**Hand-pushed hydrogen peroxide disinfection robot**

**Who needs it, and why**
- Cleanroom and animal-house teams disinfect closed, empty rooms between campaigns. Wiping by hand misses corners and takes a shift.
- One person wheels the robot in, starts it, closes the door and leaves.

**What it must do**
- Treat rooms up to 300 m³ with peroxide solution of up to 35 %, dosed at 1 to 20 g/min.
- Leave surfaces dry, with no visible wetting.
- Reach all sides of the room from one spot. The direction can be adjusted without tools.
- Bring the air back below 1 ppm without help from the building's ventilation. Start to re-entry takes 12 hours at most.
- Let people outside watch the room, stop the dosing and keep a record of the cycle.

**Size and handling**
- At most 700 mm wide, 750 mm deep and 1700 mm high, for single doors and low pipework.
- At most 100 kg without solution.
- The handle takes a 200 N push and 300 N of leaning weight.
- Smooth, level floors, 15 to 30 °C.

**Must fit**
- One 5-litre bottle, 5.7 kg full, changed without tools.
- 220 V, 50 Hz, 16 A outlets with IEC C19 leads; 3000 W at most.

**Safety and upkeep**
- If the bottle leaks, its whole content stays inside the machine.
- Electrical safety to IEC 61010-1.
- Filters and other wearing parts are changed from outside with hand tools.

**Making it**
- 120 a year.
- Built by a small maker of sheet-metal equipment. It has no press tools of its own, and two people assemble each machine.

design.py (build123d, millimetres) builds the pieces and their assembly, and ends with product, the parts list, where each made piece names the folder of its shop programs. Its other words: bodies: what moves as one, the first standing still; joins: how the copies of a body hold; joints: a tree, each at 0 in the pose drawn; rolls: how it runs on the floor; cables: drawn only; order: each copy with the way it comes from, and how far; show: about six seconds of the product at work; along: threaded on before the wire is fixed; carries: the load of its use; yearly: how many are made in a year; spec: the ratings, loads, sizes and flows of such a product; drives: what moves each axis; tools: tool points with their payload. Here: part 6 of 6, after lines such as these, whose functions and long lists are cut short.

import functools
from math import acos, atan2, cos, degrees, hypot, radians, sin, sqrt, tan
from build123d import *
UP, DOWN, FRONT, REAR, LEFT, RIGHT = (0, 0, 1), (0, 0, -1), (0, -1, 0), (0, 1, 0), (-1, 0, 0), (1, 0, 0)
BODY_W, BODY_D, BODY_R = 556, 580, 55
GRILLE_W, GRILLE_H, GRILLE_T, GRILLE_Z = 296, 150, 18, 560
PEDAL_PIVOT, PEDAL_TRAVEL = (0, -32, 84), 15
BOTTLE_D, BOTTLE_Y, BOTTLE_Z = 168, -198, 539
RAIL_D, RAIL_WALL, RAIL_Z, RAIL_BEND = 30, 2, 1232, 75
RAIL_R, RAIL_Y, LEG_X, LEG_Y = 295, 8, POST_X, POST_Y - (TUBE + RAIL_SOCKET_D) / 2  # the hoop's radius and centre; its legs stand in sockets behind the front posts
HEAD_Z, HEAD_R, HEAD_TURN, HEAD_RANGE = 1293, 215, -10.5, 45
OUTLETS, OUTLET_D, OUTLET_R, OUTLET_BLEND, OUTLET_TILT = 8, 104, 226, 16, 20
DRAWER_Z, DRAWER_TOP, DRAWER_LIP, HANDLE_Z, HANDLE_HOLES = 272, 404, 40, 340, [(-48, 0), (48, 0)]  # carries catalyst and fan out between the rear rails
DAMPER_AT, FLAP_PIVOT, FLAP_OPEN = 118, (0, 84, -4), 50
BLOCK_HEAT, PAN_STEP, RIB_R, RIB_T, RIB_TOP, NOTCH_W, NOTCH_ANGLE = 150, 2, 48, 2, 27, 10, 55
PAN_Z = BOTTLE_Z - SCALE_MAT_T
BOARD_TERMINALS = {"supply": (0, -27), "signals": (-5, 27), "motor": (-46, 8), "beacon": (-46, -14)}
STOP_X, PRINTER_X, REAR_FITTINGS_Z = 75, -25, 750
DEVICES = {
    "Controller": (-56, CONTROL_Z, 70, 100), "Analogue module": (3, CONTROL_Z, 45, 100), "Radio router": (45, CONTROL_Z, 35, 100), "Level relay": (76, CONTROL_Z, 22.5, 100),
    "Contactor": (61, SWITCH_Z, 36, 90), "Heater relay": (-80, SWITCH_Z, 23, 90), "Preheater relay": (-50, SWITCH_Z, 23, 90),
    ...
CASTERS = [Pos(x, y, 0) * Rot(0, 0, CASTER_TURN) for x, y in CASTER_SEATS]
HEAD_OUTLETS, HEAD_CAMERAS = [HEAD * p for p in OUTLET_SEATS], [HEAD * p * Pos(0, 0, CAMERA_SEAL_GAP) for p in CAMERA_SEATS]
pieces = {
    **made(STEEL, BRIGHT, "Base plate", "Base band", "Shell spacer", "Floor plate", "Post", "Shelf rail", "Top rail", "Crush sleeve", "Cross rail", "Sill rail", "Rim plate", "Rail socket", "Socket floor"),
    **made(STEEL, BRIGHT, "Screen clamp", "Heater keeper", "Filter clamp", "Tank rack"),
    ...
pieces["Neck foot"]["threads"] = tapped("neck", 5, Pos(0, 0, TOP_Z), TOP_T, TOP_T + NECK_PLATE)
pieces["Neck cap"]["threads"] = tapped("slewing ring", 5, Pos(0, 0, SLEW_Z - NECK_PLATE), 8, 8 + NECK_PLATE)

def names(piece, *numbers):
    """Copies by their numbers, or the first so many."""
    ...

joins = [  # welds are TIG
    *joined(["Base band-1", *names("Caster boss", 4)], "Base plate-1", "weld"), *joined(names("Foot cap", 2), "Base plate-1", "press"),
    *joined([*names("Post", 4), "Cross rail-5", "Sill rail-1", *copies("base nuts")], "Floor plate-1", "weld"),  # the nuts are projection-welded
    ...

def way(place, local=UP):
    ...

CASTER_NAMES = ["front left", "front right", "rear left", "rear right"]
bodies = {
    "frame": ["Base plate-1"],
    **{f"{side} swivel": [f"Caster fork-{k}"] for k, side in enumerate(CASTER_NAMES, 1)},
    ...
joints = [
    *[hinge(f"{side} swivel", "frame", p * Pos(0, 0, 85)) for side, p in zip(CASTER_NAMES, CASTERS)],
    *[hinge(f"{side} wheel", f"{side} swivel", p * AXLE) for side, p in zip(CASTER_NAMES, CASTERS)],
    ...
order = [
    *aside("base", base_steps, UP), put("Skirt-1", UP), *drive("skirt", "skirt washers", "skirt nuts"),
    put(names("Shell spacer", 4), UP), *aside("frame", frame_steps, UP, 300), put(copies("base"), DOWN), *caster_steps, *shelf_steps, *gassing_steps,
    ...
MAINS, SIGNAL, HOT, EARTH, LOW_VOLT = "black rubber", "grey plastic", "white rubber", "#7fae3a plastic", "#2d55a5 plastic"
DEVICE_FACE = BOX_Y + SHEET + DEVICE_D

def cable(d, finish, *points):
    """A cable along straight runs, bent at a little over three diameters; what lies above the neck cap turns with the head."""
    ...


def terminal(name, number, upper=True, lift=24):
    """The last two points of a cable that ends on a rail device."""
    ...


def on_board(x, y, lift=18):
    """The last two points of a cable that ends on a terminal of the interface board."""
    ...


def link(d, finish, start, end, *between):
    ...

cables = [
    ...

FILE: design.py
    link(3, LOW_VOLT, terminal("Stop terminal", 0, True, 20), on_board(*BOARD_TERMINALS["supply"]), (30, DEVICE_FACE + 20, 700), (20, DEVICE_FACE - 32, 700)),
    link(3, LOW_VOLT, terminal("Stop terminal", 0, True, 30), terminal("Controller", 5, False, 30), (50, DEVICE_FACE + 30, 700), (50, DEVICE_FACE + 30, 790)),
    link(3, LOW_VOLT, terminal("Controller", 3, False, 14), on_board(*BOARD_TERMINALS["signals"]), (-25, DEVICE_FACE + 14, 789), (-20, DEVICE_FACE - 32, 789)),
    *[link(3, LOW_VOLT, terminal("Controller", k, False, 20 + 4 * k), terminal(name, -1, upper, 20 + 4 * k), (-76 + 3.5 * k, DEVICE_FACE + 20 + 4 * k, 785), (-76 + 3.5 * k, DEVICE_FACE + 20 + 4 * k, 700))
      for k, (name, upper) in enumerate((("Heater relay", False), ("Preheater relay", False), ("Blower relay", True)))],
    link(4, LOW_VOLT, terminal("Controller", 1, True, 30), terminal("Analogue module", 2, False, 30)),
    link(3, LOW_VOLT, terminal("Controller", 4, True, 20), terminal("Radio router", 1, False, 20)),
    # These two hang in loops, so that the rear panel can be set aside
    cable(4, LOW_VOLT, (STOP_X, DEVICE_FACE + 16, REAR_FITTINGS_Z - 11), (STOP_X, DEVICE_FACE + 16, 715), (116, DEVICE_FACE + 36, 685), (116, DEVICE_FACE + 36, 500),
          (DEVICES["Stop terminal"][0], DEVICE_FACE + 36, 500), *terminal("Stop terminal", 0, False, 36)),
    cable(3, LOW_VOLT, (PRINTER_X - 22, DEVICE_FACE + 42, REAR_FITTINGS_Z + 28), (PRINTER_X - 22, DEVICE_FACE + 42, 830), (80, DEVICE_FACE + 42, 830), (80, DEVICE_FACE + 42, 891),
          *terminal("Controller", 2, True, 42)),
]

product = {
    "name": "Hydrogen peroxide disinfection robot",
    "yearly": 120,
    "pieces": pieces,
    "bodies": bodies,
    "joins": joins,
    "joints": joints,
    "drives": [
        {"joint": "pump", "by": ["Pump motor-1", "Pump rotor-1"], "rated": 0.3, "peak": 0.4, "speed": 600, "brake": False},
        {"joint": "blower", "by": ["Blower casing-1", "Blower wheel-1"], "rated": 0.4, "peak": 0.8, "speed": 16800, "brake": False},
        {"joint": "aeration fan", "by": ["Fan stator-1", "Fan impeller-1"], "rated": 0.4, "peak": 0.8, "speed": 15000, "brake": False},
    ],
    "tools": [{"on": "Scale pan-1", "at": [0, BOTTLE_Y, PAN_Z], "payload_kg": 5.7}],
    "rolls": {"along": way(CASTERS[0], REAR), "wheels": [[f"{side} wheel", f"Caster wheel-{k}"] for k, side in enumerate(CASTER_NAMES, 1)]},
    "carries": [{"on": ["Scale pan-1"], "newtons": 60}],
    "cables": cables,
    "order": order,
    "show": [
        {"move": {"roll": 400}, "seconds": 1.5},
        {"move": {"front left brake": PEDAL_TRAVEL, "front right brake": PEDAL_TRAVEL}, "seconds": 0.4},
        {"move": {"head": HEAD_RANGE - HEAD_TURN}, "seconds": 1},
        {"move": {"head": -20, **{f"outlet {k}": -OUTLET_TILT for k in range(1, OUTLETS + 1)}}, "seconds": 1.2},
        {"light": True, "move": {"blower": 1440, "pump": 720}, "seconds": 1.6, "steady": True},
        {"move": {"flap": FLAP_OPEN, "aeration fan": 1080}, "seconds": 1.2, "steady": True},
    ],
    "spec": {
        "size": [620, 745, 1500], "grams": 82000,
        "volts": 220, "watts": 3000, "hot": {name: BLOCK_HEAT for name in names("Cartridge heater", 2)} | {"Preheater-1": 90},
        "flows": [
            {"of": "air", "bar": 0.005, "in": [-BODY_W / 2 + 8, 0, GRILLE_Z], "out": list((HEAD_OUTLETS[0] * Pos(0, 0, -60)).position), "bore": 5},
            {"of": "air", "bar": 0.003, "in": [BODY_W / 2 - 8, 0, GRILLE_Z], "out": [0, 0, DRAWER_Z - 30], "open": {"flap": FLAP_OPEN}, "bore": 15},
        ],
        "loads": [{"on": "Push rail-1", "newtons": force, "way": towards, "at": [0, RAIL_Y + RAIL_R, RAIL_Z]} for force, towards in ((200, FRONT), (300, DOWN))],
    },
}
